Hi. Our crews service radio masts and pylons in the hills, and half the job is carrying tools and spares up to them. I'd like us to build our own cargo drone for that, with four ducted fans and 20 kg slung underneath. The slings end in a shackle with a 12 mm pin and 19 mm between its cheeks. A lift is short: four minutes in the air with the full load. It has to hold still beside a mast in gusts of 15 m/s, in fog and rain, from -10 to 35 °C. If the main supply dies in flight, it must still come down slowly on its own.

It rides in the van fully assembled, so keep it within 1.7 m wide, 1.45 m long and 0.5 m high. Two people lift it out, so no more than 40 kg with batteries and without the load. Make the main supply 89 V nominal, like our other electric machines, because our test gear and training are built round that. One person should be able to change the batteries at the roadside in five minutes with one hand tool. For longer routes we may later want a fuel-burning power unit, so whatever drives the fans should come out and be replaced without redesigning the fans.

We need 36 a year, and we'll build and repair them ourselves. I'm aiming at 22,000 euros each in parts and work. How you make the pieces and who supplies them is up to you.

The designer's answer:

**What the lift asks for**

1. **Weight and power.** I plan for 37 kg empty and 57 kg with the load, or 560 N. Four throats of 500 mm give 0.785 m². Ideal hover power is 560^1.5 / √(4 × 1.2 × 0.785) = 6.8 kW. At 0.65 from the motor's shaft to the air that is 10.5 kW. Gusts need reserve, so I size for 1.5 times the weight: 10.5 × 1.5^1.5 = 19 kW for short bursts.

2. **Ring size.** Rings of 604 mm on centres 896 mm across and 670 mm lengthwise make the craft 1,500 mm wide. Rings of 700 mm would still fit the van and save about 14 % of power. Scaled whole, they would add nearly 3 kg, almost all of my mass reserve, so I stay smaller.

**Steering in gusts, with one power source**

3. **Blade pitch steers, not fan speed.** Fixed blades are simpler, but each gust would then have to speed up or slow down a 492 mm rotor. Here the fans hold 6,000 rpm and a servo turns the blades. Its 124° of travel at 857°/s takes 0.14 s. The blade roots turn from 10 to 39°.

4. **One motor drives all four fans.** Four motors would save the shafts and gears. They would also need four controllers and leave no single unit to exchange for an engine. One motor and one controller also serve the price. The cost is that one broken belt stops every fan.

5. **Fast motor and belt.** The motor gives 7 N m rated and 12.7 N m peak at 14,400 rpm. Hover takes 10,500 / 1,508 = 7 N m, all of the rated torque. A 20:48 belt stage turns the peak into 30.5 N m at 6,000 rpm. A direct motor would need 2.4 times the torque, and so much more weight. A tension roller sits on the slack side.

**Getting torque round the corners**

6. **Shafts in an H.** A 12 mm main shaft runs along the frame to a bevel gearbox at each end, and from there a shaft runs inside each arm. Half the peak, 15.3 N m, goes each way. On the 9.5 mm left under a keyseat that is 91 MPa, or some 180 with the keyseat's notch, against about 300 for 42CrMo4 in fatigue.

7. **Equal bevels everywhere.** All are 16 teeth, module 2.25. At peak a mesh carries 7.6 N m / 15 mm = 510 N. On a 7 mm face, with a mean module of 1.9 and a form factor of 0.35, that is about 110 MPa. The flanks see about 880 MPa. Case-hardened 16MnCr5 suits, with limits near 430 and 1,500 MPa. In hover the front pinion bearing sees about 450 N against a rating near 2.9 kN. The mast gear sits below the pinion on the left and above it on the right, so the same pieces give both rotations.

8. **Arms.** At 1.5 times the weight a fan lifts 210 N, 368 mm out from the clamp: 77 N m. A 25 × 2 mm tube of 6061 has 770 mm³ of section modulus, so it sees 100 MPa. A dog-point screw in a reamed hole clocks each end. The holes lie in the neutral plane of bending.

**Holding and turning the blades**

9. **Blade pull.** About 70 g of blade at 131 mm, and 90 g of grip, weights and bolt at 51 mm, pull 0.0138 × 628² = 5.4 kN. A needle thrust bearing passes this to an M5 screw of class 12.9 in the spindle's tip, at 5,400 / 14.2 = 380 MPa. The blade's own 3.6 kN bears on a 5 mm bolt through a 4 mm root at 180 MPa. A plastic blade of half the weight would still see 90 MPa there, too much for it in long running, so they are milled from 7075.

10. **Pitch drive.** A rod through the hollow mast lifts a four-armed spider above the hub. With root weights 14 mm across, I estimate a blade's moment in hover at 1.2 N m, which would take 1.19 N m of the servo's rated 1.47 before friction. The weights are therefore 20 mm across. That puts 20 g more steel on each blade, about 13.5 mm off its pitch axis, and at 29° of pitch it takes off 0.020 × 0.0135² × 628² × sin 29° × cos 29° = 0.6 N m. The thrust bearing's friction adds 0.005 × 5,400 N × 6 mm = 0.16 N m. The 30 mm horn then has a lever of 27 mm, so the 0.76 N m that is left makes 28 N a link and 113 N for four. The crank's lever there is 6.6 mm, so the servo needs 0.75 N m, before the friction of slider and joints.

**Ducts that keep their gap**

11. **Rotomoulded PA6, wall 2.5 mm.** Carbon rings would be lighter and stiffer, but 144 a year laid up by hand work against the price. Rotomoulding gives a closed hollow ring in one piece. It asks for draft and an even wall, and the throat is sized on a ring as it cools. The tip gap is 4.3 mm; 30 K of cold takes about 0.4 mm of it. Three struts and a bracket hold each ring on four sides, with shims to centre it.

**Frame, load and landing**

12. **Flat plates on milled walls.** Side plates of 2.5 mm and decks of 2 mm are laser-cut from 6061, which costs less than carbon plate. Five cross walls carry the gearboxes and bearings. The cargo eye bolts to a cross bar under the middle. Windows in the front deck would save 50 g but let rain onto the electronics, so it is closed over them. The motor's cowl is closed on top for the same reason; its opening below is still over three times the size of its air inlet.

13. **Landing gear.** Two bent bows of 22 mm tube are welded to two skids, and wire stays stop the legs from spreading.

14. **Coming down without power.** A rescue parachute sits in the nose behind a latched lid. Its trigger has its own cell and sensors, so it works with the main supply dead.

**Supply and wiring**

15. **Two 12S packs in series** give 88.8 V and 1,066 Wh. Each pack stays in its sealed box and plugs in blind as the box is pushed on. Two straps with four M4 cap screws hold a box.

16. **Leads.** Heavy leads run from the packs through fuse and contactor to the controller, then up to the motor. The rear fans' servo leads lie in open notches in the inner walls; all four run under the arms. A 24 V board fuses each servo separately.

**Making it, 36 a year**

- Milled 6061: walls, housings, brackets. Turned 6061: gearbox caps and carriers.
- Turned, milled, hardened and ground steel: pinions and gears. Hubs and masts are 42CrMo4.
- Laser-cut: plates, struts (then bent), lid and cam.
- Sintered PA12: cowl, belt guard, nose base, latch mount.
- Bought: motor, controller, servos, bearings, seals, couplings, belt, pulleys, links, packs, avionics, parachute.

**Assembly and service**

1. Build the pinions into their carriers, then the two central gearboxes and the belt stage.
2. Set them on the belly plate with the electronics and fill the two gearboxes with oil, as the decks will cover their vents; pass the arming switch's lead through to the board, and close the sides and decks.
3. Add the cargo eye, battery boxes, landing gear and nose.
4. On each arm fit the duct, hub gearbox, struts, rotor head, pitch rod and servo.
5. Fill the hub gearboxes with oil, tension the belt, balance the heads and track the blades.

To take out the belt stage, remove the boxes, belt guard and tray, unplug the leads that pass through the front deck, and remove the decks and upper cross bar. Then undo the power, motor and speed pickup leads and the screws of the three inner walls. Once their set screws are loosened, the coupling hubs slide back on their keys and the stage lifts out.

**Check against the brief**

- Payload 20 kg: the arms' 100 MPa is under 6061-T6's yield of 240 MPa, but fatigue at their clamps has to be worked out; lift to be tested.
- Four minutes loaded: to be tested. With the losses of motor and controller, hover draws about 11.3 kW, and 1,066 Wh × 0.8 / 11.3 kW gives 4.5 minutes. Thin hill air, gusts and cold packs still have to be worked in. This is the design's main limit, and longer routes are out of reach on batteries.
- Gusts of 15 m/s: to be tested, once the wind's push on ducts and load is worked out.
- Fog and rain: to be tested, and a weak spot. Gearboxes, pitch servos and battery boxes are sealed, and the front deck and the cowl's top keep falling rain off the electronics and the motor. The frame's vents stay open for cooling, and the motor breathes outside air, so spray and fog still get in. Rain also falls on the parachute's latch servo. So the motor's winding is potted, that servo is IP67, the bought electronics are sealed or potted, and our own board is lacquered. Their cooling has to be tested. Freezing fog will ice the blades, and the model has nothing against it: de-icing must be designed, or the buyer asked to rule such flights out.
- -10 to 35 °C: the cold leaves 4.3 - 0.4 = 3.9 mm of tip gap, less the ring's moulding tolerance, which is still to be set; pack output in the cold is to be tested. At 35 °C air weighs 1.15 kg/m³ and hover takes 7.1 N m, over the motor's rated 7, and more on high ground. Its heating over a lift must be calculated, or a stronger motor chosen, and then tested.
- Slow descent without power: missed. The parachute is drawn out by a spring drogue and needs height to open. Below that height a dead supply or a broken belt drops craft and load, so the parachute must be shot out by gas, at some cost in weight. The gas ejector, its room beside the canopy, its recoil on the nose and a quicker lid have to be worked out; the latch alone now takes 160 / 500 = 0.3 s. The descent must then be tested at 57 kg, the height it still needs measured, and the ground below kept clear of people on every lift. It will fire forwards, so a pin must lock it while anyone handles the craft, and in flight the nose must point away from the mast.
- Size: met, at 1,500 × 1,280 × 439 mm.
- 40 kg: about 37 kg by estimate, to be weighed.
- 89 V: met.
- Battery change: one 3 mm key, met; five minutes to be tested. The strap screws sit in plain aluminium threads with threadlocker, which won't last; they need locking thread inserts.
- Replaceable power unit: met in layout; no engine is sized.
- Shackle: met, with a 14 mm hole in a 16 mm eye.
- 22,000 euros: not costed; parts and hours must be added up before release. The single motor, moulded ducts and aluminium plates serve it.
- 36 a year, built and repaired in-house: not shown; machines, staff and spares have to be planned.

Other open points:

- If a pitch servo gives way the craft falls. It needs a back-up, such as a second servo or a spring to hover pitch. The heavy weights at the blade roots leave it about half its rated torque in hand by estimate; the blades' moment and the friction have to be measured on a running head.
- The servos must still be set to give no more than 1.5 N m, because their 4.5 N m peak against a pitch stop would overload the servo plate.
- The autopilot must still be set to limit collective pitch, since all four fans at the high stop would ask more than the motor's peak.
- Damp PA6 grows, and I expect the tip gap to open to about 6 mm, which costs some thrust. The hover power leaves that out: it must be measured, and PA12 taken if the loss is too great.

Still missing from the model that follows, which can't be released without them:

- the gas-fired parachute, with its pin
- the strap screws' thread inserts
- the pitch servos' back-up
- de-icing for the blades, unless the buyer rules out flights in freezing fog

design.py (build123d, millimetres) builds the pieces and their assembly, and ends with product, the parts list, where each made piece names the folder of its shop programs. Its other words: bodies: what moves as one, the first standing still; joins: how the copies of a body hold; joints: a tree, each at 0 in the pose drawn; stops: copies that meet at the end of a range; loops: pins that close a linkage; couples: gears, screws, belts and cables; cables: drawn only; order: each copy with the way it comes from, and how far; show: about six seconds of the product at work; carries: the load of its use; yearly: how many are made in a year; spec: the ratings, loads, sizes and flows of such a product; drives: what moves each axis; tools: tool points with their payload; balances: it walks, flies, swims or balances. Part 1 of 4:

FILE: design.py
"""Four-duct cargo drone: one motor, shafts in an H, four fans with collective pitch."""
from collections import namedtuple
from math import acos, asin, atan2, cos, degrees, hypot, pi, radians, sin, sqrt, tan

from build123d import *

# ---------------------------------------------------------------- layout
ROTOR_X, ROTOR_Y, AXLE_Z = 448, 335, 295
Fan = namedtuple("Fan", "name side end hand tooth")  # hand 1 turns counter-clockwise from above; tooth: how far its mast stands turned
FANS = [Fan("FR", 1, -1, -1, 1), Fan("FL", -1, -1, 1, 4), Fan("RR", 1, 1, 1, 4), Fan("RL", -1, 1, -1, 4)]
CORNERS = [(1, 1), (-1, 1), (-1, -1), (1, -1)]
PITCH = {3: 0.5, 4: 0.7, 5: 0.8, 6: 1.0, 8: 1.25}
CLEAR = {3: 3.4, 4: 4.5, 5: 5.5}
COUNTERBORE_D, COUNTERBORE_H = 8, 4.5  # for M4 cap screws
SEAT = 0.01  # k5 seats of inner rings, on the diameter
TIGHT, ARM_TIGHT = 0.03, 0.04  # seats of pressed hubs: ground, and turned
PRESS = 0.015  # N6 seats of outer rings
SLIP, SNUG = 0.04, 0.02  # pilots and sliding fits; locating fits
EDGE, NICK = 0.5, 0.3  # lead-in chamfers, and those on narrow shoulders
B6901, B6001, B6900, B688, B624 = (12, 24, 6), (12, 28, 8), (10, 22, 6), (8, 16, 5), (4, 13, 5)  # ISO 15: bore, outside, width

# ---------------------------------------------------------------- ducts; heights from the arm's axis
DUCT_R, THROAT_R, DUCT_TOP, DUCT_LOW, DUCT_WALL = 302, 250, 140, -34, 2.5
DIFFUSER, DIFFUSER_Z = 12, 28  # half angle of the exit cone, and where it leaves the throat
FLANK, FLANK_Z = 9, 108  # the outer wall's taper, and where it starts
THROAT_DRAFT, THROAT_Z = 1, 98  # the throat opens toward the lip
DUCT_CORNERS = [  # radius, height, rounding; the trailing edge is blunt
    (THROAT_R + (DIFFUSER_Z - DUCT_LOW) * tan(radians(DIFFUSER)), DUCT_LOW, 4),
    (274, DUCT_LOW, 4),
    (DUCT_R - (FLANK_Z - 8) * tan(radians(FLANK)), 8, 250),
    (DUCT_R, FLANK_Z, 150),
    (DUCT_R, DUCT_TOP, 19),
    (266, DUCT_TOP, 22),
    (THROAT_R + (THROAT_Z - DIFFUSER_Z) * tan(radians(THROAT_DRAFT)), THROAT_Z, 130),
    (THROAT_R, DIFFUSER_Z, 60)]
ARM_D, ARM_WALL, ARM_BORE = 25, 2, 25.1  # drawn tube, and the bores that take it
LEAD_D, LEAD_Z = 4.5, -19.5  # the servo's lead runs under the arm
STRUT_T, STRUT_H, STRUT_BEND, STRUT_LIP = 3, 30, 3, 15
STRUT_ROOT_Z, STRUT_TIP_Z, STRUT_SCREW_Y, STRUT_SCREW_STEP = -2, -14, 13, 15
STRUT_WAYS = (-90, 0, 90)  # degrees from outboard
STRUT_SHIM = 1  # picked from 0.5 to 2, so that the tip gap is even all round
RIVET_NUT_D, RIVET_NUT_L, RIVET_NUT_HEAD = 6, 8.5, (9, 0.8)
POST_X, POST_W, POST_T, POST_H, POST_EYE_D, POST_SCREW_Z, POST_FOOT = -318, 14, 14, 68, 31, 42, 32
POST_HOLES = (26, 57)
TIES, PLUG_TIE = (97, 115, 284), 55  # cable ties: from the centre line, and from the mast
SERVO_PLUG = (10, 30)  # slim enough for the side plate's grommet

# ---------------------------------------------------------------- bevel gears, from the apex of their cones
MODULE, TEETH, PRESSURE, ADDENDUM, DEDENDUM, THINNING, ROOT_R = 2.25, 16, 20, 0.8, 1.1, 0.12, 0.7
GEAR_R = MODULE * TEETH / 2
CONE = GEAR_R * sqrt(2)
GEAR_FRONT, GEAR_BACK, MOUNT, RING_D = 12, 21, 22, 15.5  # RING_D bears on inner rings only
GEAR_TIP = (GEAR_R + ADDENDUM * MODULE / sqrt(2), GEAR_R - ADDENDUM * MODULE / sqrt(2))
TOE_R, VALLEY = GEAR_TIP[0] * GEAR_FRONT / GEAR_TIP[1], 2.5
GEAR_RIM = [(TOE_R, GEAR_FRONT), GEAR_TIP, (2 * GEAR_R - GEAR_BACK, GEAR_BACK), (RING_D / 2, GEAR_BACK), (RING_D / 2, MOUNT)]
OUTER_SEAT, CLIP_D, CLIP_T, CLIP_GROOVE = 38, 11.5, 1, 1.1  # DIN 471, 12
CLIP_Z = OUTER_SEAT + B6901[2]
TAIL_Z, TAIL_D, TAIL_L, FLAT = 47, 10, 10, 1
RELIEF_D, RELIEF_W = 11.6, 1  # a round grinding relief at the pinion's shoulder
KEY, KEY_L, KEY_SUNK, KEY_PROUD = 3, 10, 1.8, 1.4  # DIN 6885, 3 x 3
MAIN_KEY, MAIN_KEY_L, MAIN_KEY_SUNK, MAIN_KEY_PROUD = 4, 25, 2.5, 1.8  # DIN 6885, 4 x 4
Coupling = namedtuple("Coupling", "d hub jaw")
ARM_COUPLING, MAIN_COUPLING = Coupling(20, 10, 10), Coupling(30, 11, 13)
MAIN_HUB_L = MAIN_KEY_L + 2
ARM_SHAFT_D, ARM_SHAFT_L = 12, ROTOR_X - 2 * (TAIL_Z + ARM_COUPLING.hub + ARM_COUPLING.jaw)
MAIN_D, MAIN_L = B6001[0], 2 * (ROTOR_Y - TAIL_Z - MAIN_COUPLING.hub - MAIN_COUPLING.jaw)

# ---------------------------------------------------------------- gearboxes
# Each is sealed and vented, and its gears dip in 10 ml of synthetic gear oil ISO VG 150, put in by syringe
CAVITY_D, BOX_HALF, BOX_FACE, HUB_BOX_HALF, BOX_CORNER, BOLT_SQUARE = 40, 24, 33, 27, 5.5, 18.5
SPIGOT_Z, FLANGE_T, SHOULDER_D = 22.5, 5, 20.5
SLEEVE_D, ARM_Z, SLEEVE_END, NECK_END = 31, 46, 80, 45
LUG_W, LUG_R, CLAMP_R, CLAMP_Z, SLIT_W, SLIT_Z = 16, 24, 19, (65.5, 75), 2.5, 50
DOG_Z, DOG_D, DOG_L, DOG_SCREW_L, PAD_D, PAD_R = 70, 4, 1.6, 8, 12, 19  # ISO 4028 M6: it clocks the arm, in the neutral plane of its bending
ARM_L = ROTOR_X - 2 * ARM_Z
BOX_MOUNT_X, DOWEL_D, DOWEL_L = 11, 5, 14
CAP_D, CAP_T, CAP_TOP, CAP_SCREW, CAP_BOSS_D = 54, 3, 33, 17, 32
CAP_Z, CAP_RECESS = 20.3, 35  # the caps' spigots, hollow for the gear
PINION_SEAL, MAST_SEAL, SEAL_GAP, WEB_D = (12, 20, 5), (15, 21, 3), 1, 18  # DIN 3760: shaft, outside, width
GUIDE_D, GUIDE_BORE, GUIDE_END = 24, WEB_D, 78
O_RING, O_GROOVE, CARRIER_RING_Z, CAP_RING_Z = (37, 1.5), (37.7, 2), 29.5, 22.3  # bore, cord; root, width
PORT_D, PORT_L, PORT_HEAD, CENTRE_PORT_Y, HUB_PORT_Y, HUB_PORT_Z = 6, 5, 10, -8, -11, (-17, 15)  # drain and vent

# ---------------------------------------------------------------- rotor heads
BLADE_Z, HUB_HALF, HUB_FLAT, HUB_CORNER = 47, 7, 14, 3
MAST_D, MAST_FOOT, MAST_TOP, KEY_WAY, HUB_KEY_L = B6901[0], 5, 62.5, 50, 12
MAST_BORE, MAST_CLEAR, MAST_STEP, MAST_FLOAT, LOCKNUT = 5.2, 5.5, 20, 0.15, (21, 7.6)
RACE_Z = MOUNT + B6901[2]
SPINDLE_FOOT_D, SPINDLE_PAD_D, SPINDLE_RELIEF, SPINDLE_WASHER = 13, 10.4, 7.6, (5.3, 10, 1.5)
INNER_U, LIP, LIP_D, THRUST_W, THRUST_PLATE, SHIM = 20, 2.5, 11.5, 5.5, 2, 0.5  # along the pitch axis; the shim is picked for end play
THRUST_U = INNER_U + B688[2] + LIP
OUTER_U = THRUST_U + THRUST_W + SHIM
GRIP_D, GRIP_HALF, GRIP_START, FORK_U, BOLT_U, GRIP_END = 24, 10.5, 20.5, 46, 56, 66
ROOT_T, FORK_W = 4, 4.3  # the weights' shanks and heads locate the root, clear of the cheeks
WEIGHT_D, WEIGHT_H, WEIGHT_SHANK, WEIGHT_BORE = 20, 8, 9, 5.1
BOLT_SEAT = GRIP_HALF + 0.1 + WEIGHT_H
HORN_R, HORN_U, HORN_T, HORN_END_D = 30, 30, 7, 8
MID_PITCH, TIP_R, TRAIL_T, AXIS_AT = 21, 246, 0.6, 0.4  # the grip's pitch at mid stroke; the pitch axis lies near the blade's centre of mass
INCIDENCE = 3  # the blade stands this much steeper than the flats of its root
BLADE_ROWS = [(radius, chord, thick, INCIDENCE + twist) for radius, chord, thick, twist in (
    (FORK_U, 52, 5, 0), (70, 52, 4.8, 0), (110, 51, 3.4, -8), (180, 48, 2.6, -16), (TIP_R + 1, 46, 2.2, -22))]
TRIM_WASHER = (5.3, 10, 1)  # ISO 7089 M5, changed for shims when the head is balanced
LINK_L, LINK_T, LINK_EYE, LINK_SOCKET, BALL_D, BALL_W = 42, 3.5, 10, (4.5, 13), 6.5, 6
DRIVER_R, DRIVER_WAY, DRIVER_L, DRIVER_BOSS = 14, 45, 40, 9  # two pins turn the spider with the hub
PIVOT_V, PIVOT_DROP = HORN_R * cos(radians(MID_PITCH)), HORN_R * sin(radians(MID_PITCH))
SPIDER_Z, SPIDER_T, SPIDER_ARM, SPIDER_BOSS = BLADE_Z - PIVOT_DROP + LINK_L, 6, 4, (13, 8)
ROD_D, ROD_END_D, ROD_THREAD = 5, B624[0], 4.2
SLIDER_TOP, SLIDER_L, ROD_SEAT_Z, NUT_ROOM, CLEVIS_Z, PIN_Z, PIN_D = -42, 29, -45, (11, 8), -60.5, -66, 4
BORE_CLIP = (10.9, 13.5, 0.8)  # snap ring SB 13, which has no lugs: inside, groove, thickness
SERVO, SERVO_NOSE, SERVO_OFFSET, SERVO_SWING = (48, 21, 46), 12, 2, 62  # the stops lie 24 degrees or more before dead centre
CRANK, CRANK_PIN_D, HORN_Z, HORN_W = 8, 5, (5.5, 9.5), 8
CRANK_ROD_L, CRANK_ROD_W, CRANK_ROD_T, PIVOT_PLAY = 26, 9, 4, 0.2
SERVO_X = -(CRANK_ROD_T + PIVOT_PLAY) / 2 - HORN_Z[1]  # the crank rod pulls on the slider's axis
SERVO_EAR_T, SERVO_TAB, SERVO_SCREW = 6, (8, 2.5, 17), (28.5, 5)  # the tabs' length, thickness and depth
PARKED = 55  # the servos stand this far from mid stroke, toward low pitch
STROKE = CRANK * sin(radians(SERVO_SWING))
SERVO_Z = PIN_Z - sqrt(CRANK_ROD_L ** 2 - (CRANK * cos(radians(SERVO_SWING)) - SERVO_OFFSET) ** 2)
CRANK_PIN = Vector(-SERVO_OFFSET, SERVO_Z) + Vector(CRANK, 0).rotate(Axis.Z, PARKED)
CRANK_ROD_LEAN = degrees(asin(CRANK_PIN.X / CRANK_ROD_L))
LIFT = CRANK_PIN.Y + CRANK_ROD_L * cos(radians(CRANK_ROD_LEAN)) - PIN_Z
SPIDER_PIVOT = Vector(PIVOT_V, LINK_L - PIVOT_DROP + LIFT)  # from the pitch axis, toward the trailing edge and up
ROOT_PITCH = degrees(acos((HORN_R ** 2 + SPIDER_PIVOT.length ** 2 - LINK_L ** 2) / (2 * HORN_R * SPIDER_PIVOT.length)) - atan2(SPIDER_PIVOT.Y, SPIDER_PIVOT.X))
HORN_PIVOT = Vector(HORN_R, 0).rotate(Axis.Z, -ROOT_PITCH)
LINK_LEAN = degrees(asin((HORN_PIVOT.X - PIVOT_V) / LINK_L))

# ---------------------------------------------------------------- frame; heights from the main shaft
FRAME_HALF, SIDE_T, DECK_T, FLOOR, ROOF = 60, 2.5, 2, -42, 43
INSIDE = FRAME_HALF - SIDE_T
END_Y, END_T, WALL_T, MID_Y, BEARING_Y, BELT_BAY = ROTOR_Y + BOX_HALF, 8, 10, -68, 115, 38
FRAME_END = END_Y + END_T
MOTOR_PLATE_Y = BEARING_Y + WALL_T + BELT_BAY
WALLS_Y = [-END_Y - END_T / 2, MID_Y, BEARING_Y, MOTOR_PLATE_Y, END_Y + END_T / 2]
SIDE_SCREWS, DECK_SCREW_X, BELLY_SCREW_X = (-30, 29), 51, 16
POWER_WAY, SIGNAL_WAY = (47, -11, 14), (37, -31, 12)  # x, height, diameter; the signal ways are open below, so that plugged leads are laid in
BAR_W, BAR_H, BAR_SCREW_X, BOW_Y, BRIDGE_Y = 16, 12, 38, 270, 15
LOW_BARS = (-BOW_Y, 0, BOW_Y)
SIDE_VENTS, VENT_W, VENT_STEP = [(-245, -175), (-165, -95), (185, 245)], 8, 14  # too narrow for a finger
PHASE_X, PHASE_Y, PHASE_SLOT, RUBBER_LIP = -16, (188, 202, 216), (14, 242), 1.2  # the slot's width and end
CLEAT, CLEAT_Y = 12, -248
TRAY_HALF, TRAY_FRONT, TRAY_LOW, TRAY_WALL, TRAY_RIM, TRAY_SCREW = 43, -262, 16.5, 2, 2, (7, 34)
TRAY_BACK = MID_Y - WALL_T / 2
STRIP, STRIP_Y, STRIP_SCREW_X, STRIP_RISE = (106, 59, 2), -294, 42, 8
STRIP_CORNER = 4.5
CARGO_L, CARGO_FOOT, CARGO_DROP, CARGO_EYE = 92, 6, 20, (28, 14)

# ---------------------------------------------------------------- motor and belt
MOTOR_Z, TOWER_HALF, TOWER_ROOT, TOWER_SCREW, DISH = 99, 45, 2.2, 35, (68, 3, 26)
SPACER_D, SPACER_PILOT = 12, (8, 4)
MOTOR_D, MOTOR_L, MOTOR_PILOT, MOTOR_SCREW, MOTOR_SHOULDER = 68, 105, 24, 18, 13.5
MAGNET_D, MAGNET_END = 33, 15
PICKUP_SCREW, PICKUP_FOOT, PICKUP_T, VENT_R = 13, 5, 4, 25
SHAFT_END, TARGET_D, TARGET_L, TARGET_SUNK = 1 - MOTOR_L, 8, 6, 1.5  # the pickup's magnet is bonded into the shaft's rear end with retaining compound
BELT_PITCH, BELT_W, BELT_T, BELT_LINE = 5, 32, 1.7, 0.57  # HTD 5M
GROOVE_DEPTH, GROOVE_FLOOR, GROOVE_FLARE, GROOVE_ROOT, GROOVE_TIP = 2.2, 2.9, 6, 1.5, 0.45  # ISO 13050, H5M
SMALL_TEETH, LARGE_TEETH, PULLEY_BOSS, PULLEY_FLANGE, PULLEY_RIM, PULLEY_KEY_L = 20, 48, 1, 1.5, 2.5, 25
SMALL_R, LARGE_R = (n * BELT_PITCH / 2 / pi - BELT_LINE for n in (SMALL_TEETH, LARGE_TEETH))
PULLEY_HOLES = (6, 22, 16)  # count, circle, diameter
IDLER_X, IDLER_Z, IDLER_D, IDLER_SLOT = 8.5, 59, 32, 7  # on the slack side; its slot sets the belt's path from 395 to 405
COWL_D, COWL_WALL, COWL_L, DOME_D, DOME_L, COWL_WINDOW, COWL_EAR = 76, 2, 108, 48, 158, 42, 3
COWL_SCREW, COWL_INLET, GUARD_T, GUARD_STEP, GUARD_GAP, GUARD_EAR = 24, (26, 12), 2.5, 7, 1.3, 47.3
GUARD_VENT, GUARD_VENT_STEP = (40, 4), 9

# ---------------------------------------------------------------- side boxes, nose, landing gear
CASE_X, CASE_W, CASE_H, CASE_WALL, CASE_R, CASE_FRONT, CASE_L = 110, 76, 64, 1.5, 3, -138, 321
CASE_Z = FLOOR - DECK_T + CASE_H / 2
PLUG_L, PLUG_LIP, PLUG_SCREW, PLUG_PLAY = 10, 2, 28, 0.15
SEAL_W, SEAL_T, SEAL_ROOM, PAD_T, PAD_ROOM = 3, 2, 1.35, 3, 2  # foam: its thickness, and the room that it is squeezed into
DOCK_BODY, DOCK_NOSE, DOCK_TAIL, DOCK_SCREW, DOCK_POLE = (60, 28), (38, 16, 6), (36, 16, 4.5), 24, 11  # the packs' blind-mate plugs
STOP_L, STOP_T, STOP_Z, STOP_SCREWS, STOP_PLAY = 24, 8, -34, (6, 18), 0.25
STRAP_W, STRAP_T, STRAP_TAB = 12, 3, 7
REST_T, REST_SUNK = CASE_X - CASE_W / 2 - FRAME_HALF - PAD_ROOM, 2.5
NOSE_D, NOSE_WALL, NOSE_Z, NOSE_Y, NOSE_SLANT, LID_T = 120, 2, 30, -598, 32, 2
BASE_T, BASE_L, BASE_SCREWS = 5, 80, [(x * 42, z) for x in (1, -1) for z in (30, 2)]
NOSE_BACK = -FRAME_END - BASE_T
ANCHOR_Z, ANCHOR_D, ANCHOR_L, ANCHOR_COLLAR, ANCHOR_EYE, ANCHOR_WAY = 32, 8, 13, 20, (20, 36), 26  # DIN 580 M8
BRIDLE_R, BRIDLE_D = 5.5, 3
BRIDLE_Z = ANCHOR_EYE[1] - ANCHOR_D / 2 + 0.2
BANDS_Y, BAND_W, BAND_T = (-400, -440), 9, 0.7
HINGE_W, HINGE_T, HINGE_L, HINGE_RIVETS, KNUCKLE_D = 14, 1, 30, (16, 24), 5
LATCH_Z, LATCH_D, LATCH_THROW, LATCH_SWING, LATCH_SERVO, LATCH_Y = 71, 21, 5.5, 160, (23, 22, 12), -555
CAM_T, CAM_SHAFT, CAM_FLAT = 2, 5, 2
LATCH_ROOM = 0.25  # each side of the servo, filled by its epoxy
TUBE_D, BOW_WALL, SKID_WALL, SKID_X, LEG_SLOPE, BOW_BEND = 22, 2.5, 1.5, 268, 58, 66
SADDLE, SADDLE_W, SADDLE_H, SADDLE_END, SADDLE_PLAY, SADDLE_SUNK = 6, 30, 23, 7, 0.2, 3
BOW_Z = AXLE_Z + FLOOR - DECK_T - SADDLE - TUBE_D / 2
BOW_DROP = BOW_Z - TUBE_D / 2
BOW_CORNER = SKID_X - BOW_DROP / tan(radians(LEG_SLOPE))
SKID_HALF, SKID_BEND, SKID_TURN, SKID_TIP = 392, 100, 25, 85
STAY_LOW, STAY_TOP_X = 60, 58  # up the leg from the skid; along the bow
STAY_D, STAY_EYE_L, TURNBUCKLE_L = 4, 24, 92

# ---------------------------------------------------------------- electronics on the belly plate
BOARD, BOARD_Y, BOARD_HOLES, BOARD_RISE = (96, 70, 1.6), -212, (43, 30), 6
Unit = namedtuple("Unit", "x y size screws")  # screws: half their distance along y
CONTROLLER, CONTACTOR = Unit(0, 213, (52, 76, 22), 0), Unit(34, 80, (36, 44, 48), 15)
SINK, SINK_SCREW, FINS, SINK_FAN = (80, 82, 3), (34, 30), (12, 23), (60, 15)  # under the belly plate: fins' count and height; the fan's size and height
FUSE, CONVERTER = Unit(-10, 85, (22, 44, 22), 15), Unit(0, -108, (44, 40, 18), 14)
AUTOPILOT, RADIO, FOAM_T = Unit(0, -36, (46, 44, 16), 0), Unit(0, -152, (44, 28, 12), 0), 3
RECEIVER, SWITCH_AT, SWITCH_NUT = (40, 40, 7), (24, 96), 1.6
TRIGGER, TRIGGER_Y, TRIGGER_Z = (36, 28, 12), -282, 14
WHIP_AT, WHIP_L, WHIP_STUB = (-10, -171.5), 84, 9
DECK_WAY, SERVO_WAY, DRAIN_WAY = (30, STRIP_Y + 16, 14), (ROTOR_Y - 21, -28, 16), 12  # x, y, diameter; y, height, diameter; diameter
POWER_D, PHASE_D, THIN = 8.5, 7, 2.5
SOCKETS = {"supply": (0, 27), "FR": (26, -28), "FL": (-26, -28), "RR": (-24, 27), "RL": (-36, 14), "controller": (-38, 2), "autopilot": (25, 29),
           "radio": (14, 18), "coil": (38, 17), "arming": (38, 7), "receiver": (38, -15), "trigger": (-38, -14), "right pack": (38, -4), "left pack": (-38, -6)}  # on the board

X, Y, Z = Vector(1, 0, 0), Vector(0, 1, 0), Vector(0, 0, 1)
ON_BASE = (Align.CENTER, Align.CENTER, Align.MIN)
Hole = namedtuple("Hole", "at along d depth kind", defaults=["drill"])  # kind: drill, flat, ream or tap


# ================================================================ helpers
def section(*points):
    """Half of a round piece, as (radius, z) points."""
    with BuildSketch(Plane.XZ) as sketch:
        with BuildLine():
            Polyline(*points, close=True)
        make_face()
    return sketch.sketch


def ring(inner, outer, start, end):
    return section((inner / 2, start), (outer / 2, start), (outer / 2, end), (inner / 2, end))


def drilled(hole):
    """Diameter and depth that the drill leaves before tap or reamer."""
    if hole.kind == "tap":
        return hole.d - PITCH[hole.d], hole.depth + 2 * PITCH[hole.d]
    if hole.kind == "ream":
        return hole.d - 0.2, hole.depth + 0.6
    return hole.d, hole.depth


def drill(holes):
    """Cuts holes into the piece being built."""
    for hole in holes:
        d, depth = drilled(hole)
        point = 0 if hole.kind == "flat" else 0.3 * d
        steps = [(hole.d / 2, hole.depth)] + [(d / 2, hole.depth), (d / 2, depth)] * (d < hole.d)
        profile = section((0, 0), (hole.d / 2, 0), *steps, (0, depth + point))
        revolve(Plane(hole.at, z_dir=hole.along).location * profile, Axis(hole.at, hole.along), mode=Mode.SUBTRACT)


def lead_in(holes, width=EDGE):
    """Chamfers the mouths of holes in the piece being built."""
    for hole in holes:
        cone = section((0, 0), (hole.d / 2 + width, 0), (hole.d / 2, width), (0, width))
        revolve(Plane(hole.at, z_dir=hole.along).location * cone, Axis(hole.at, hole.along), mode=Mode.SUBTRACT)


def round_relief(d, z):
    """Cuts a round-bottomed relief above a shoulder at z."""
    with BuildSketch(Plane.XZ) as sketch:
        with Locations((d / 2 + RELIEF_W, z + RELIEF_W / 2)):
            SlotOverall(2 * RELIEF_W, RELIEF_W)
    revolve(sketch.sketch, Axis.Z, mode=Mode.SUBTRACT)


def slab(x0, x1, y0, y1, z0, z1, mode=Mode.ADD):
    with Locations(((x0 + x1) / 2, (y0 + y1) / 2, (z0 + z1) / 2)):
        Box(abs(x1 - x0), abs(y1 - y0), abs(z1 - z0), mode=mode)


def keyseat(radius, z, width, length, depth):
    """Cuts a DIN 6885 keyseat on the +x side of a shaft along z."""
    with BuildSketch(Plane.YZ.offset(radius - depth)) as sketch:
        with Locations((0, z)):
            SlotOverall(length, width, rotation=90)
    extrude(sketch.sketch, depth + 1, mode=Mode.SUBTRACT)


def rounded(corners):
    """An outline through (x, y, rounding) corners."""
    with BuildSketch() as sketch:
        with BuildLine():
            Polyline(*[c[:2] for c in corners], close=True)
        make_face()
        for x, y, radius in corners:
            if radius:
                fillet(sketch.vertices().sort_by_distance((x, y, 0))[0], radius)
    return sketch.sketch


def facing(at, way):
    """The place of a screw that bears at a point, its head looking one way."""
    return Plane(at, z_dir=way).location


# ================================================================ ducts and arms
def duct_section():
    return rounded(DUCT_CORNERS)


def diffuser_r(z):
    return THROAT_R + (DIFFUSER_Z - z) * tan(radians(DIFFUSER))


def flank_r(z):
    return DUCT_R - (FLANK_Z - z) * tan(radians(FLANK))


def strut_foot():
    """The strut's outer flange: its middle on the duct's cone, the way into the wall, and the way up along it."""
    turn = Rot(0, 0, degrees(asin(STRUT_SCREW_Y / diffuser_r(STRUT_TIP_Z))))
    plane = Plane(turn * Pos(diffuser_r(STRUT_TIP_Z), 0, STRUT_TIP_Z) * Rot(0, -DIFFUSER, 0))
    return plane.origin, plane.x_dir, plane.z_dir


FOOT_AT, FOOT_IN, FOOT_UP = strut_foot()
FOOT_GAP = RIVET_NUT_HEAD[1]  # the flange stands on the rivet nuts' heads
FOOT_SCREWS = [FOOT_AT + FOOT_UP * (s * STRUT_SCREW_STEP / 2) for s in (1, -1)]
ROOT_SCREWS = [Vector(HUB_BOX_HALF, STRUT_SCREW_Y, STRUT_ROOT_Z + s * STRUT_SCREW_STEP / 2) for s in (1, -1)]
POST_NUT, POST_OUT = Vector(-flank_r(POST_SCREW_Z), 0, POST_SCREW_Z), -X.rotate(Axis.Y, -FLANK)
INSERTS = [(p.rotate(Axis.Z, a), FOOT_IN.rotate(Axis.Z, a)) for a in STRUT_WAYS for p in FOOT_SCREWS] + [(POST_NUT, -POST_OUT)]
DUCT_HOLES = [Hole(at - way, way, RIVET_NUT_D, DUCT_WALL + 3) for at, way in INSERTS] + [Hole((-DUCT_R, 0, 0), X, ARM_D + 0.25, 60, "flat")]


def make_duct():
    with BuildPart() as duct:
        revolve(Plane.XZ.location * duct_section(), Axis.Z)
        revolve(Plane.XZ.location * duct_room(), Axis.Z, mode=Mode.SUBTRACT)
        drill(DUCT_HOLES)
    return duct.part


def duct_room():
    with BuildSketch() as room:
        add(duct_section())
        offset(amount=-DUCT_WALL)
    return room.sketch


def strut_bends():
    """For each end: the middle of the line where the web starts to bend, the way out along the web, and the angle."""
    outer, lean = STRUT_BEND + STRUT_T, asin(FOOT_IN.Y)
    way = Vector(FOOT_IN.X, 0, FOOT_IN.Z).normalized()
    middle = Vector(FOOT_AT.X, 0, FOOT_AT.Z)
    back = (outer + FOOT_GAP - (STRUT_SCREW_Y - STRUT_T / 2 - STRUT_BEND) * sin(lean)) / cos(lean)
    return [(Vector(HUB_BOX_HALF + STRUT_SHIM + outer, 0, STRUT_ROOT_Z), -X, 90), (middle - way * back, way, 90 + degrees(lean))]


def flange_section(angle):
    """A bend toward +y from the end of a web that lies along -x, and the lip after it."""
    centre = Vector(0, STRUT_T / 2 + STRUT_BEND)
    at = lambda radius, a: centre + Vector(0, -radius).rotate(Axis.Z, a)
    lip, inner, outer = Vector(STRUT_LIP, 0).rotate(Axis.Z, angle), STRUT_BEND, STRUT_BEND + STRUT_T
    with BuildSketch() as sketch:
        with BuildLine():
            ThreePointArc(at(inner, 0), at(inner, angle / 2), at(inner, angle))
            Polyline(at(inner, angle), at(inner, angle) + lip, at(outer, angle) + lip, at(outer, angle))
            ThreePointArc(at(outer, angle), at(outer, angle / 2), at(outer, 0))
            Line(at(outer, 0), at(inner, 0))
        make_face()
    return sketch.sketch


def make_strut():
    bends = strut_bends()
    web = [at + way.cross(Y) * (s * STRUT_H / 2) for at, way, _ in bends for s in (1, -1)]
    with BuildPart() as strut:
        with BuildSketch(Plane.XZ):
            with BuildLine():
                Polyline(*[(p.X, p.Z) for p in web], close=True)
            make_face()
        extrude(amount=STRUT_T / 2, both=True)
        for at, way, angle in bends:
            extrude(Plane(at, x_dir=way, z_dir=way.cross(Y)).location * flange_section(angle), STRUT_H / 2, both=True)
        drill([Hole(p, X, CLEAR[4], STRUT_T + 2) for p in ROOT_SCREWS] + [Hole(p, -FOOT_IN, CLEAR[4], STRUT_T + 2) for p in FOOT_SCREWS])
    return strut.part


def shim_outline():
    with BuildSketch() as sketch:
        RectangleRounded(STRUT_LIP - 2, STRUT_H, 1)
        cut_circles([(0, s * STRUT_SCREW_STEP / 2) for s in (1, -1)], CLEAR[4])
    return sketch.sketch


def make_strut_shim():
    with BuildPart() as shim:
        extrude(shim_outline(), STRUT_SHIM)
    return shim.part


POST_SEAT = POST_NUT + POST_OUT * (25 - RIVET_NUT_L)  # under the head of an M4 x 25
POST_EYE = [Hole((POST_X, 0, 0), X, ARM_BORE, POST_W, "ream")]
POST_DRILLS = [Hole(POST_SEAT + POST_OUT * 12, -POST_OUT, COUNTERBORE_D, 12, "flat"), Hole(POST_SEAT, -POST_OUT, CLEAR[4], 18),
               Hole(POST_NUT - POST_OUT, POST_OUT, RIVET_NUT_HEAD[0] + 0.5, RIVET_NUT_HEAD[1] + 1, "flat")]
POST_DRILLS += [Hole((POST_X + POST_W / 2, -POST_T / 2, z), Y, 6, POST_T + 1) for z in POST_HOLES]
POST_DRILLS += [Hole((POST_X + POST_W / 2, LUG_W / 2, -CLAMP_R), -Y, CLEAR[5], LUG_W / 2 - 1), Hole((POST_X + POST_W / 2, -LUG_W / 2, -CLAMP_R), Y, 5, LUG_W / 2 + 2, "tap")]


def post_outline():
    with BuildSketch() as sketch:
        Circle(POST_EYE_D / 2)
        Rectangle(POST_T, POST_H, align=(Align.CENTER, Align.MIN))
        RectangleRounded(LUG_W, LUG_R, 1, align=(Align.CENTER, Align.MAX))
        fillet([v for v in sketch.vertices() if abs(hypot(v.X, v.Y) - POST_EYE_D / 2) < 0.01 and abs(v.Y) > 1], 4.5)
    return sketch.sketch


def make_duct_bracket():
    """A post that carries the duct's inboard wall; its eye is slit below and clamps the arm."""
    with BuildPart() as bracket:
        extrude(Plane.YZ.offset(POST_X).location * post_outline(), 2 * POST_W + 2)
        side = [(POST_X, -POST_EYE_D), (POST_X + POST_W, -POST_EYE_D), (POST_X + POST_W, POST_FOOT), (-flank_r(POST_FOOT), POST_FOOT), (-flank_r(POST_H), POST_H), (POST_X, POST_H)]
        extrude(section(*side), POST_EYE_D, both=True, mode=Mode.INTERSECT)
        slab(POST_X, POST_X + POST_W, -SLIT_W / 2, SLIT_W / 2, -LUG_R, 0, Mode.SUBTRACT)
        drill(POST_EYE + POST_DRILLS)
    return bracket.part


ARM_HOLES = [Hole((0, -s * ARM_D / 2, ARM_L / 2 - s * (ROTOR_X / 2 - DOG_Z)), Y * s, DOG_D + SNUG, ARM_WALL + 1, "ream") for s in (1, -1)]


def make_arm():
    """Its two holes are reamed in one jig, and so set the mast upright."""
    with BuildPart() as arm:
        revolve(ring(ARM_D - 2 * ARM_WALL, ARM_D, 0, ARM_L), Axis.Z)
        drill(ARM_HOLES)
    return arm.part


ARM_SEAT_R = (TAIL_D + ARM_TIGHT) / 2
ARM_SHAFT_END = [(0, 0), (ARM_SEAT_R - EDGE, 0), (ARM_SEAT_R, EDGE), (ARM_SEAT_R, ARM_COUPLING.hub), (ARM_SHAFT_D / 2, ARM_COUPLING.hub)]
ARM_SHAFT = ARM_SHAFT_END + [(r, ARM_SHAFT_L - z) for r, z in ARM_SHAFT_END[::-1]]


def make_arm_shaft():
    with BuildPart() as shaft:
        revolve(section(*ARM_SHAFT), Axis.Z)
        for z in (0, ARM_SHAFT_L):
            slab(TAIL_D / 2 - FLAT, TAIL_D, -TAIL_D, TAIL_D, z - ARM_COUPLING.hub, z + ARM_COUPLING.hub, Mode.SUBTRACT)
    return shaft.part


# ================================================================ gearing
def flank(height):
    """The involute of a tooth gap on the back cone: half its width, and its height over the pitch cone."""
    alpha, radius = radians(PRESSURE), CONE + height
    roll = acos(min(CONE * cos(alpha) / radius, 1))
    half = (pi * MODULE / 4 + THINNING / 2) / CONE + (tan(roll) - roll) - (tan(alpha) - alpha)
    return radius * sin(half), radius * cos(half) - CONE


def gap_section(size):
    """A tooth gap on +x, square to the pitch cone, at a share of the cone's length."""
    base, top, root = CONE * (cos(radians(PRESSURE)) - 1), (ADDENDUM + 0.3) * MODULE, -DEDENDUM * MODULE
    side = [flank(base + (top - base) * (k / 6) ** 1.5) for k in range(7)]
    foot = [(side[0][0], root + ROOT_R), (side[0][0] - ROOT_R, root)]
    with BuildSketch(Plane((GEAR_R * size, 0, GEAR_R * size), x_dir=-Y, z_dir=(1, 0, 1))) as sketch:
        with BuildLine():
            for s in (1, -1):
                at = lambda p: (s * p[0] * size, p[1] * size)
                Spline(*map(at, side))
                Line(at(side[0]), at(foot[0]))
                RadiusArc(at(foot[0]), at(foot[1]), s * ROOT_R * size)
            for w, h in (side[-1], foot[1]):
                Line((-w * size, h * size), (w * size, h * size))
        make_face()
    return sketch.sketch


def cut_teeth():
    """Cuts the front cone and the tooth gaps into the blank being built."""
    valley = section((TOE_R + 1, GEAR_FRONT - 1), (TOE_R - VALLEY, GEAR_FRONT + VALLEY), (TOE_R - 2 * VALLEY - 1, GEAR_FRONT - 1))
    revolve(valley, Axis.Z, mode=Mode.SUBTRACT)
    gap = loft([gap_section(0.7), gap_section(1.04)], ruled=True, mode=Mode.PRIVATE)
    with PolarLocations(0, TEETH):
        add(gap, mode=Mode.SUBTRACT)


def pinion_profile(stock=0):
    seat, tail, end = (B6901[0] + SEAT) / 2 + stock, (TAIL_D + TIGHT) / 2 + stock, TAIL_Z + TAIL_L
    return [(0, GEAR_FRONT), *GEAR_RIM, (seat, MOUNT), (seat, CLIP_Z), (CLIP_D / 2, CLIP_Z), (CLIP_D / 2, CLIP_Z + CLIP_GROOVE), (seat, CLIP_Z + CLIP_GROOVE),
            (seat, TAIL_Z - EDGE), (seat - EDGE, TAIL_Z), (tail, TAIL_Z), (tail, end - EDGE), (tail - EDGE, end), (0, end)]


def make_pinion():
    """The gears of one box are lapped together and kept as a set."""
    with BuildPart() as pinion:
        revolve(section(*pinion_profile()), Axis.Z)
        round_relief(RELIEF_D, MOUNT)
        cut_teeth()
        slab(TAIL_D / 2 - FLAT, TAIL_D, -TAIL_D, TAIL_D, TAIL_Z, TAIL_Z + TAIL_L, Mode.SUBTRACT)
    return pinion.part


def gear_profile(stock=0):
    bore = (MAST_D + SLIP) / 2 - stock
    return [(bore, GEAR_FRONT + EDGE), (bore + EDGE, GEAR_FRONT), *GEAR_RIM, (bore, MOUNT)]


def make_mast_gear():
    with BuildPart() as gear:
        revolve(section(*gear_profile()), Axis.Z)
        cut_teeth()
        slab(0, MAST_D / 2 + KEY_PROUD, -KEY / 2, KEY / 2, GEAR_FRONT, MOUNT, Mode.SUBTRACT)
    return gear.part


def flange_screws(place, z):
    return [place * Pos(a * BOLT_SQUARE, b * BOLT_SQUARE, z) for a, b in CORNERS]


def holes_at(places, d, depth, kind="drill"):
    """Holes that run down the z axis of each place."""
    return [Hole(p.position, -Plane(p).z_dir, d, depth, kind) for p in places]


def spigot_profile(start, groove, end):
    """The outside of a spigot, with its lead-in and its O-ring's groove."""
    r, root, half = (CAVITY_D - SLIP) / 2, O_GROOVE[0] / 2, O_GROOVE[1] / 2
    return [(r - EDGE, start), (r, start + EDGE), (r, groove - half), (root, groove - half), (root, groove + half), (r, groove + half), (r, end)]


def seal_profile(seal, shoulder):
    """A shaft seal's seat, from its web to the bearing's shoulder."""
    r, floor = seal[1] / 2, RACE_Z + SEAL_GAP + seal[2]
    return [(WEB_D / 2, floor), (r, floor), (r, shoulder + NICK), (r + NICK, shoulder)]


def carrier_profile(end, outside, flange):
    """A pinion carrier as turned; the arm's bore is left out of the short one."""
    seat, face = (B6901[1] - PRESS) / 2, BOX_FACE + FLANGE_T
    mouth = [(ARM_BORE / 2 + EDGE, end), (ARM_BORE / 2, end - EDGE), (ARM_BORE / 2, ARM_Z), (seat, ARM_Z)] if end > ARM_Z else [(seat + EDGE, end), (seat, end - EDGE)]
    shoulder = [(seat, OUTER_SEAT), (SHOULDER_D / 2, OUTER_SEAT), (SHOULDER_D / 2, OUTER_SEAT - SEAL_GAP), (WEB_D / 2, OUTER_SEAT - SEAL_GAP)]
    return [(seat + EDGE, SPIGOT_Z), *spigot_profile(SPIGOT_Z, CARRIER_RING_Z, BOX_FACE), (flange, BOX_FACE), (flange, face), (outside, face), (outside, end),
            *mouth, *shoulder, *seal_profile(PINION_SEAL, RACE_Z), (seat, RACE_Z), (seat, SPIGOT_Z + EDGE)]


CARRIER_HOLES = holes_at(flange_screws(Pos(), BOX_FACE + FLANGE_T), CLEAR[4], FLANGE_T + 1)
CLAMP_HOLES = [Hole((CLAMP_R, LUG_W / 2, z), -Y, CLEAR[5], LUG_W / 2 - 1) for z in CLAMP_Z] + [Hole((CLAMP_R, -LUG_W / 2, z), Y, 5, LUG_W / 2 + 2, "tap") for z in CLAMP_Z]
DOG_TAP = [Hole((0, -PAD_R, DOG_Z), Y, 6, PAD_R - ARM_BORE / 2 + 2.5, "tap")]


def sleeve_outline(room=0, pads=(-1,)):
    """The arm's sleeve with its clamping lug toward +x, and the locating screw's pad toward -y."""
    big, small, far = SLEEVE_D / 2 + room, PAD_D / 2 + room, PAD_R - PAD_D / 2
    normal = Y.rotate(Axis.Z, -degrees(acos((big - small) / far)))
    flanks = [normal * big, normal * small + Y * far]
    with BuildSketch() as sketch:
        Circle(big)
        with Locations((LUG_R / 2 + room / 2, 0)):
            RectangleRounded(LUG_R + room, LUG_W + 2 * room, 1 + room)
        fillet([v for v in sketch.vertices() if abs(hypot(v.X, v.Y) - big) < 0.01 and v.X > 1 and abs(v.Y) > 1], 6.5)
        for s in pads:
            with BuildLine():
                Polyline(*[(p.X, s * p.Y) for p in flanks], *[(-p.X, s * p.Y) for p in flanks[::-1]], close=True)
            make_face()
            with Locations((0, s * far)):
                Circle(small)
    return sketch.sketch


def add_flange():
    with BuildSketch(Plane.XY.offset(BOX_FACE)) as sketch:
        RectangleRounded(2 * BOX_HALF, 2 * BOX_HALF, BOX_CORNER)
        Circle(SLEEVE_D / 2 - 1, mode=Mode.SUBTRACT)
    extrude(sketch.sketch, FLANGE_T)
    drill(CARRIER_HOLES)


def make_arm_carrier():
    with BuildPart() as carrier:
        revolve(section(*carrier_profile(SLEEVE_END, SLEEVE_D / 2 - 1, CAVITY_D / 2 + 1)), Axis.Z)
        with BuildSketch(Plane.XY.offset(BOX_FACE + FLANGE_T)):
            add(sleeve_outline())
            Circle(SLEEVE_D / 2 - 2, mode=Mode.SUBTRACT)
        extrude(amount=SLEEVE_END - BOX_FACE - FLANGE_T)
        add_flange()
        with BuildSketch(Plane.YZ):
            with Locations((0, SLEEVE_END)):
                SlotOverall(2 * (SLEEVE_END - SLIT_Z), SLIT_W, rotation=90)
        extrude(amount=LUG_R, mode=Mode.SUBTRACT)
        drill(CLAMP_HOLES + DOG_TAP)
    return carrier.part


def make_input_carrier():
    with BuildPart() as carrier:
        revolve(section(*carrier_profile(NECK_END, SLEEVE_D / 2, CAVITY_D / 2 + 1)), Axis.Z)
        add_flange()
    return carrier.part


OUT = Rot(0, 90, 0)  # a carrier that points along +x, its lug down
CENTRE_WAYS = [Rot(0, 0, a) * OUT for a in (0, 90, 180)]
CENTRE_TAPS = [h for way in CENTRE_WAYS for h in holes_at(flange_screws(way, BOX_FACE), 4, 8.5, "tap")]
CENTRE_MOUNTS = [Hole((a * BOX_MOUNT_X, -BOX_HALF, b * (BOLT_SQUARE + 1)), Y, 4, 7.6, "tap") for a, b in CORNERS]
CENTRE_DOWELS = [Hole((0, -BOX_HALF, s * (BOLT_SQUARE + 1)), Y, DOWEL_D - 0.02, DOWEL_L / 2, "ream") for s in (1, -1)]  # they carry the arms' rolling moment
CENTRE_PORTS = [Hole((0, CENTRE_PORT_Y, s * BOX_HALF), -Z * s, PORT_D, 8, "tap") for s in (-1, 1)]


def cavity(start, end):
    """A gear cavity along z, with a lead-in at its end."""
    r = CAVITY_D / 2
    return section((0, start), (r, start), (r, end - EDGE), (r + EDGE, end), (0, end))


def make_centre_housing():
    """Three bores meet at the gears' apex; the closed side bolts to the end bulkhead."""
    with BuildPart() as housing:
        with BuildSketch(Plane.XY.offset(-BOX_HALF)):
            with Locations((0, (BOX_FACE - BOX_HALF) / 2)):
                Rectangle(2 * BOX_FACE, BOX_FACE + BOX_HALF)
            with Locations((BOX_FACE, BOX_FACE), (-BOX_FACE, BOX_FACE)):
                Rectangle(*[sqrt(2) * (BOX_FACE - BOX_HALF)] * 2, rotation=45, mode=Mode.SUBTRACT)
        extrude(amount=2 * BOX_HALF)
        for way in CENTRE_WAYS:
            revolve(way * cavity(0 if way is not CENTRE_WAYS[1] else 5, BOX_FACE), Axis((0, 0, 0), Plane(way).z_dir), mode=Mode.SUBTRACT)
        drill(CENTRE_TAPS + CENTRE_MOUNTS + CENTRE_DOWELS + CENTRE_PORTS)
    return housing.part


IN = CENTRE_WAYS[2]
FLIP = Rot(180, 0, 0)
CAP_SCREWS = [Pos(a * CAP_SCREW, b * CAP_SCREW, BOX_HALF + CAP_T) for a, b in CORNERS]
HUB_BOX_TAPS = holes_at(flange_screws(IN, BOX_FACE), 4, 8.5, "tap")
HUB_BOX_TAPS += holes_at([way * p * Pos(0, 0, -CAP_T) for way in (Pos(), FLIP) for p in CAP_SCREWS], 3, 6, "tap")
STRUT_TAPS = [Hole(p.rotate(Axis.Z, a), -X.rotate(Axis.Z, a), 4, 7.2, "tap") for a in STRUT_WAYS for p in ROOT_SCREWS]
HUB_PORTS = [Hole((HUB_BOX_HALF, HUB_PORT_Y, z), -X, PORT_D, 15, "tap") for z in HUB_PORT_Z]


def hub_box_outline():
    with BuildSketch() as plan:
        with Locations(((HUB_BOX_HALF - BOX_FACE) / 2, 0)):
            Rectangle(HUB_BOX_HALF + BOX_FACE, 2 * HUB_BOX_HALF)
        chamfer(plan.vertices().group_by(Axis.X)[-1], 6)
        chamfer(plan.vertices().group_by(Axis.X)[0], HUB_BOX_HALF - BOX_HALF)
    return plan.sketch


def make_hub_housing():
    with BuildPart() as housing:
        extrude(hub_box_outline(), BOX_HALF, both=True)
        for way in (Pos(), FLIP):
            revolve(way * cavity(0, BOX_HALF), Axis.Z, mode=Mode.SUBTRACT)
        revolve(IN * cavity(5, BOX_FACE), Axis.X, mode=Mode.SUBTRACT)
        drill(HUB_BOX_TAPS + STRUT_TAPS + HUB_PORTS)
    return housing.part


def cap_profile(*outside, shoulder=RACE_Z):
    """A mast bearing's cap, with the points of its outer side; the upper one's shoulder takes the fan's thrust."""
    seat = (B6901[1] - PRESS) / 2
    return [(seat + EDGE, SPIGOT_Z), (CAP_RECESS / 2, SPIGOT_Z), (CAP_RECESS / 2, CAP_Z), *spigot_profile(CAP_Z, CAP_RING_Z, BOX_HALF), (CAP_D / 2, BOX_HALF), (CAP_D / 2, BOX_HALF + CAP_T),
            (CAP_BOSS_D / 2, BOX_HALF + CAP_T), (CAP_BOSS_D / 2 - 1, CAP_TOP), *outside, *seal_profile(MAST_SEAL, shoulder), (seat, shoulder), (seat, SPIGOT_Z + EDGE)]


TOP_CAP = cap_profile((WEB_D / 2, CAP_TOP))
GUIDE_CAP = cap_profile((GUIDE_D / 2, CAP_TOP + 3), (GUIDE_D / 2, GUIDE_END), (GUIDE_BORE / 2 + EDGE, GUIDE_END), (GUIDE_BORE / 2, GUIDE_END - EDGE), shoulder=RACE_Z + MAST_FLOAT)
CAP_HOLES = holes_at(CAP_SCREWS, CLEAR[3], CAP_T + 1)
GUIDE_SLOT = (2 * STROKE + PIN_D, PIN_D + 0.06)


def make_top_cap():
    with BuildPart() as cap:
        revolve(section(*TOP_CAP), Axis.Z)
        drill(CAP_HOLES)
    return cap.part


def make_guide_cap():
    """The lower cap; its tube guides the pitch slider, and the ends of its two slots are the pitch stops."""
    with BuildPart() as cap:
        revolve(section(*GUIDE_CAP), Axis.Z)
        drill(CAP_HOLES)
        with BuildSketch(Plane.YZ):
            with Locations((0, -PIN_Z)):
                SlotOverall(*GUIDE_SLOT, rotation=90)
        extrude(amount=GUIDE_D, both=True, mode=Mode.SUBTRACT)
    return cap.part


# ================================================================ rotor heads
HUB_TOP = BLADE_Z + HUB_HALF
MAST_RELIEF = (10.5, HUB_TOP - 1, HUB_TOP + 1)  # diameter, from, to
MAST_KEYS = [s * (GEAR_FRONT + MOUNT) / 2 for s in (1, -1)] + [MAST_RELIEF[1] - EDGE - HUB_KEY_L / 2]


def mast_profile(stock=0):
    r, relief, foot, collar = (MAST_D + SEAT) / 2 + stock, MAST_RELIEF[0] / 2, -RACE_Z - MAST_FOOT, MAST_SEAL[0] / 2
    return [(MAST_BORE / 2, MAST_STEP + 0.1), (MAST_CLEAR / 2, MAST_STEP), (MAST_CLEAR / 2, foot), (collar + stock, foot), (collar + stock, -RACE_Z - NICK - stock), (collar - NICK, -RACE_Z),
            (r, -RACE_Z), (r, MAST_RELIEF[1]), (relief, MAST_RELIEF[1]), (relief, MAST_RELIEF[2]),
            (MAST_D / 2, MAST_RELIEF[2]), (MAST_D / 2, MAST_TOP - 0.8), (MAST_D / 2 - 0.8, MAST_TOP), (MAST_BORE / 2, MAST_TOP)]


def make_mast():
    """Hollow, for the pitch rod; it has a keyseat for either place of the gear."""
    with BuildPart() as mast:
        revolve(section(*mast_profile()), Axis.Z)
        for z, length in zip(MAST_KEYS, (KEY_L, KEY_L, HUB_KEY_L)):
            keyseat(MAST_D / 2, z, KEY, length, KEY_SUNK)
    return mast.part

SLEEVE = [(MAST_D / 2 + 0.1, -GEAR_FRONT), (RING_D / 2, -GEAR_FRONT), (RING_D / 2, MOUNT), (MAST_D / 2 + 0.1, MOUNT)]


def make_mast_sleeve():
    with BuildPart() as sleeve:
        revolve(section(*SLEEVE), Axis.Z)
    return sleeve.part


HUB_WAYS = [Rot(0, 0, a) * OUT for a in range(0, 360, 90)]
HUB_BORE = [Hole((0, 0, -HUB_HALF), Z, MAST_D + 0.03, 2 * HUB_HALF + 1, "ream")]
DRIVERS = [Vector(s * DRIVER_R, 0).rotate(Axis.Z, DRIVER_WAY) for s in (1, -1)]
HUB_GUIDES = [Hole(p - Z * HUB_HALF, Z, PIN_D + 0.03, 2 * HUB_HALF + 1, "ream") for p in DRIVERS]
SPINDLE_END = OUTER_U + B688[2]
SPINDLE = [(0, HUB_FLAT), (SPINDLE_FOOT_D / 2, HUB_FLAT), (SPINDLE_PAD_D / 2, INNER_U - EDGE), (SPINDLE_PAD_D / 2, INNER_U), (B688[0] / 2, INNER_U),
           (B688[0] / 2, SPINDLE_END - NICK), (B688[0] / 2 - NICK, SPINDLE_END), (0, SPINDLE_END)]
SPINDLE_TAP = Hole((0, 0, SPINDLE_END), -Z, 5, 10, "tap")


def hub_outline():
    with BuildSketch() as plan:
        RectangleRounded(2 * HUB_FLAT, 2 * HUB_FLAT, HUB_CORNER)
    return plan.sketch


def make_hub():
    """One piece with its four feathering spindles; a screw in each tip takes the blade's pull, and no bending."""
    with BuildPart() as spindle:
        revolve(section(*SPINDLE), Axis.Z)
        round_relief(SPINDLE_RELIEF, INNER_U)
        drill([SPINDLE_TAP])
    with BuildPart() as hub:
        extrude(hub_outline(), HUB_HALF, both=True)
        with Locations(*HUB_WAYS):
            add(spindle.part)
        drill(HUB_BORE + HUB_GUIDES)
        lead_in(HUB_BORE, NICK)
        with BuildSketch():
            Rectangle(MAST_D / 2 + KEY_PROUD, KEY, rotation=KEY_WAY, align=(Align.MIN, Align.CENTER))
        extrude(amount=HUB_HALF, both=True, mode=Mode.SUBTRACT)
    return hub.part


GRIP_BORES = [Hole((GRIP_START, 0, 0), X, B688[1] - PRESS, INNER_U + B688[2] - GRIP_START, "flat"), Hole((GRIP_END, 0, 0), -X, B688[1] + SNUG, GRIP_END - THRUST_U, "flat"),
              Hole((GRIP_START, 0, 0), X, LIP_D, THRUST_U - GRIP_START + 1)]  # the outer bearing slides in, so that the shim can be changed
GRIP_HOLES = [Hole((HORN_U + HORN_T, -HORN_R, 0), -X, 3, HORN_T + 2, "tap"), Hole((BOLT_U, 0, GRIP_HALF), -Z, WEIGHT_SHANK, 2 * GRIP_HALF + 1, "ream")]


def grip_outline(horn=False):
    with BuildSketch() as sketch:
        Circle(GRIP_D / 2)
        Rectangle(GRIP_D + 1, 2 * GRIP_HALF, mode=Mode.INTERSECT)
        if horn:
            with Locations((-HORN_R / 2, 0)):
                SlotCenterToCenter(HORN_R, HORN_END_D)
            fillet([v for v in sketch.vertices() if abs(abs(v.Y) - HORN_END_D / 2) < 0.01 and -GRIP_D < v.X < 0], 4.5)
    return sketch.sketch


def make_grip():
    """Forked blade grip along x; turned over, it serves the other hand."""
    with BuildPart() as grip:
        extrude(Plane.YZ.offset(GRIP_START).location * grip_outline(), GRIP_END - GRIP_START)
        extrude(Plane.YZ.offset(HORN_U).location * grip_outline(horn=True), HORN_T)
        cheek = [(FORK_U, FORK_W / 2), (GRIP_END - EDGE, FORK_W / 2), (GRIP_END, FORK_W / 2 + EDGE)]
        extrude(section(*cheek, *[(u, -z) for u, z in cheek[::-1]]), GRIP_D, both=True, mode=Mode.SUBTRACT)
        drill(GRIP_BORES + GRIP_HOLES)
        lead_in(GRIP_BORES[:2])
    return grip.part


def foil(share, chord, thick):
    """Half the thickness of a NACA four-digit section with a blunt trailing edge, at a share of the chord."""
    shape = 0.2969 * sqrt(share) - 0.126 * share - 0.3516 * share ** 2 + 0.2843 * share ** 3 - 0.1036 * share ** 4
    return 5 * thick * shape + share * TRAIL_T / 2


def foil_point(share, side, chord, thick, twist):
    """On the upper (side 1) or lower face; the trailing edge stays square to the root's flats."""
    height = side * foil(share, chord, thick)
    return (AXIS_AT - share) * chord + share * height * tan(radians(twist)), height


def blade_section(radius, chord, thick, twist):
    shares = [(1 - cos(pi * k / 20)) / 2 for k in range(21)]
    points = [foil_point(s, 1, chord, thick, twist) for s in shares[:0:-1]] + [foil_point(s, -1, chord, thick, twist) for s in shares]
    with BuildSketch(Plane.YZ.offset(radius).rotated((twist, 0, 0))) as sketch:
        with BuildLine():
            Spline(*points)
            Line(points[-1], points[0])
        make_face()
    return sketch.sketch


BLADE_BOLT = [Hole((BOLT_U, 0, ROOT_T), -Z, 5, 2 * ROOT_T, "ream")]


# A head's four blades are matched to 25 g mm by polishing their tips; the head is then balanced to G6.3, 6 g mm, by its trim washers
def make_blade_ccw():
    """Along x, leading edge to +y; flats at the root go into the fork, and the root's edge bears on its floor."""
    chord = BLADE_ROWS[0][1]
    with BuildPart() as blade:
        loft([blade_section(*row) for row in BLADE_ROWS], ruled=True)
        Cylinder(TIP_R, chord, mode=Mode.INTERSECT)
        for s in (1, -1):
            slab(FORK_U - 1, GRIP_END + 1, -chord, chord, s * ROOT_T / 2, s * ROOT_T, Mode.SUBTRACT)
        drill(BLADE_BOLT)
    return blade.part


def make_blade_cw():
    with BuildPart() as blade:
        add(mirror(make_blade_ccw(), Plane.XZ, mode=Mode.PRIVATE))
    return blade.part


WEIGHT = [(WEIGHT_BORE / 2, ROOT_T / 2), ((WEIGHT_SHANK - SLIP) / 2 - 0.3, ROOT_T / 2), ((WEIGHT_SHANK - SLIP) / 2, ROOT_T / 2 + 0.3), ((WEIGHT_SHANK - SLIP) / 2, BOLT_SEAT - WEIGHT_H),
          (WEIGHT_D / 2, BOLT_SEAT - WEIGHT_H), (WEIGHT_D / 2, BOLT_SEAT - EDGE), (WEIGHT_D / 2 - EDGE, BOLT_SEAT), (WEIGHT_BORE / 2, BOLT_SEAT)]


def make_blade_weight():
    """A bush through the fork's cheek, down to the blade, so that the bolt clamps solid; its head offsets the blade's urge to flatten."""
    with BuildPart() as weight:
        revolve(section(*WEIGHT), Axis.Z)
    return weight.part


CRANK_ROD_HOLES = [Hole((0, y, CRANK_ROD_T), -Z, d, CRANK_ROD_T + 1, "ream") for y, d in ((0, CRANK_PIN_D), (CRANK_ROD_L, PIN_D + 0.03))]


def crank_rod_outline():
    with BuildSketch() as sketch:
        with Locations((0, CRANK_ROD_L / 2)):
            SlotCenterToCenter(CRANK_ROD_L, CRANK_ROD_W, rotation=90)
    return sketch.sketch


def make_crank_rod():
    """From the servo's crank up into the slider's fork."""
    with BuildPart() as rod:
        extrude(crank_rod_outline(), CRANK_ROD_T)
        drill(CRANK_ROD_HOLES)
    return rod.part


SPIDER_TAPS = [Hole(Vector(HORN_U + HORN_T, -PIVOT_V, 0).rotate(Axis.Z, a), -X.rotate(Axis.Z, a), 3, 7, "tap") for a in range(0, 360, 90)]
SPIDER_BORE = [Hole((0, 0, SPIDER_BOSS[1] / 2), -Z, ROD_END_D, SPIDER_BOSS[1] + 1, "ream")]
SPIDER_PINS = [Hole(p + Z * SPIDER_T / 2, -Z, PIN_D - SNUG, SPIDER_T + 1, "ream") for p in DRIVERS]


def spider_outline():
    pad = Vector(HORN_U + HORN_T / 2 - 1.5, -PIVOT_V)
    with BuildSketch() as sketch:
        Circle(SPIDER_BOSS[0] / 2 + 1)
        with PolarLocations(0, 4):
            with Locations(pad):
                RectangleRounded(HORN_T + 3, HORN_T, 1)
            with Locations(pad / 2):
                Rectangle(pad.length, SPIDER_ARM, rotation=degrees(atan2(pad.Y, pad.X)))
        fillet([v for v in sketch.vertices() if hypot(v.X, v.Y) < SPIDER_BOSS[0]], 4)
        SlotCenterToCenter(2 * DRIVER_R, DRIVER_BOSS, rotation=DRIVER_WAY)
    return sketch.sketch


def make_spider():
    """Four arms above the hub; turned over, it serves the other hand."""
    with BuildPart() as spider:
        extrude(spider_outline(), SPIDER_T / 2, both=True)
        Cylinder(SPIDER_BOSS[0] / 2, SPIDER_BOSS[1])
        drill(SPIDER_TAPS + SPIDER_BORE + SPIDER_PINS)
    return spider.part


ROD_SHOULDER, ROD_NUT_Z = SPIDER_Z - SPIDER_BOSS[1] / 2, ROD_SEAT_Z - B624[2]
ROD_LOW, ROD_TOP = ROD_NUT_Z - 6, SPIDER_Z + SPIDER_BOSS[1] / 2 + ROD_THREAD
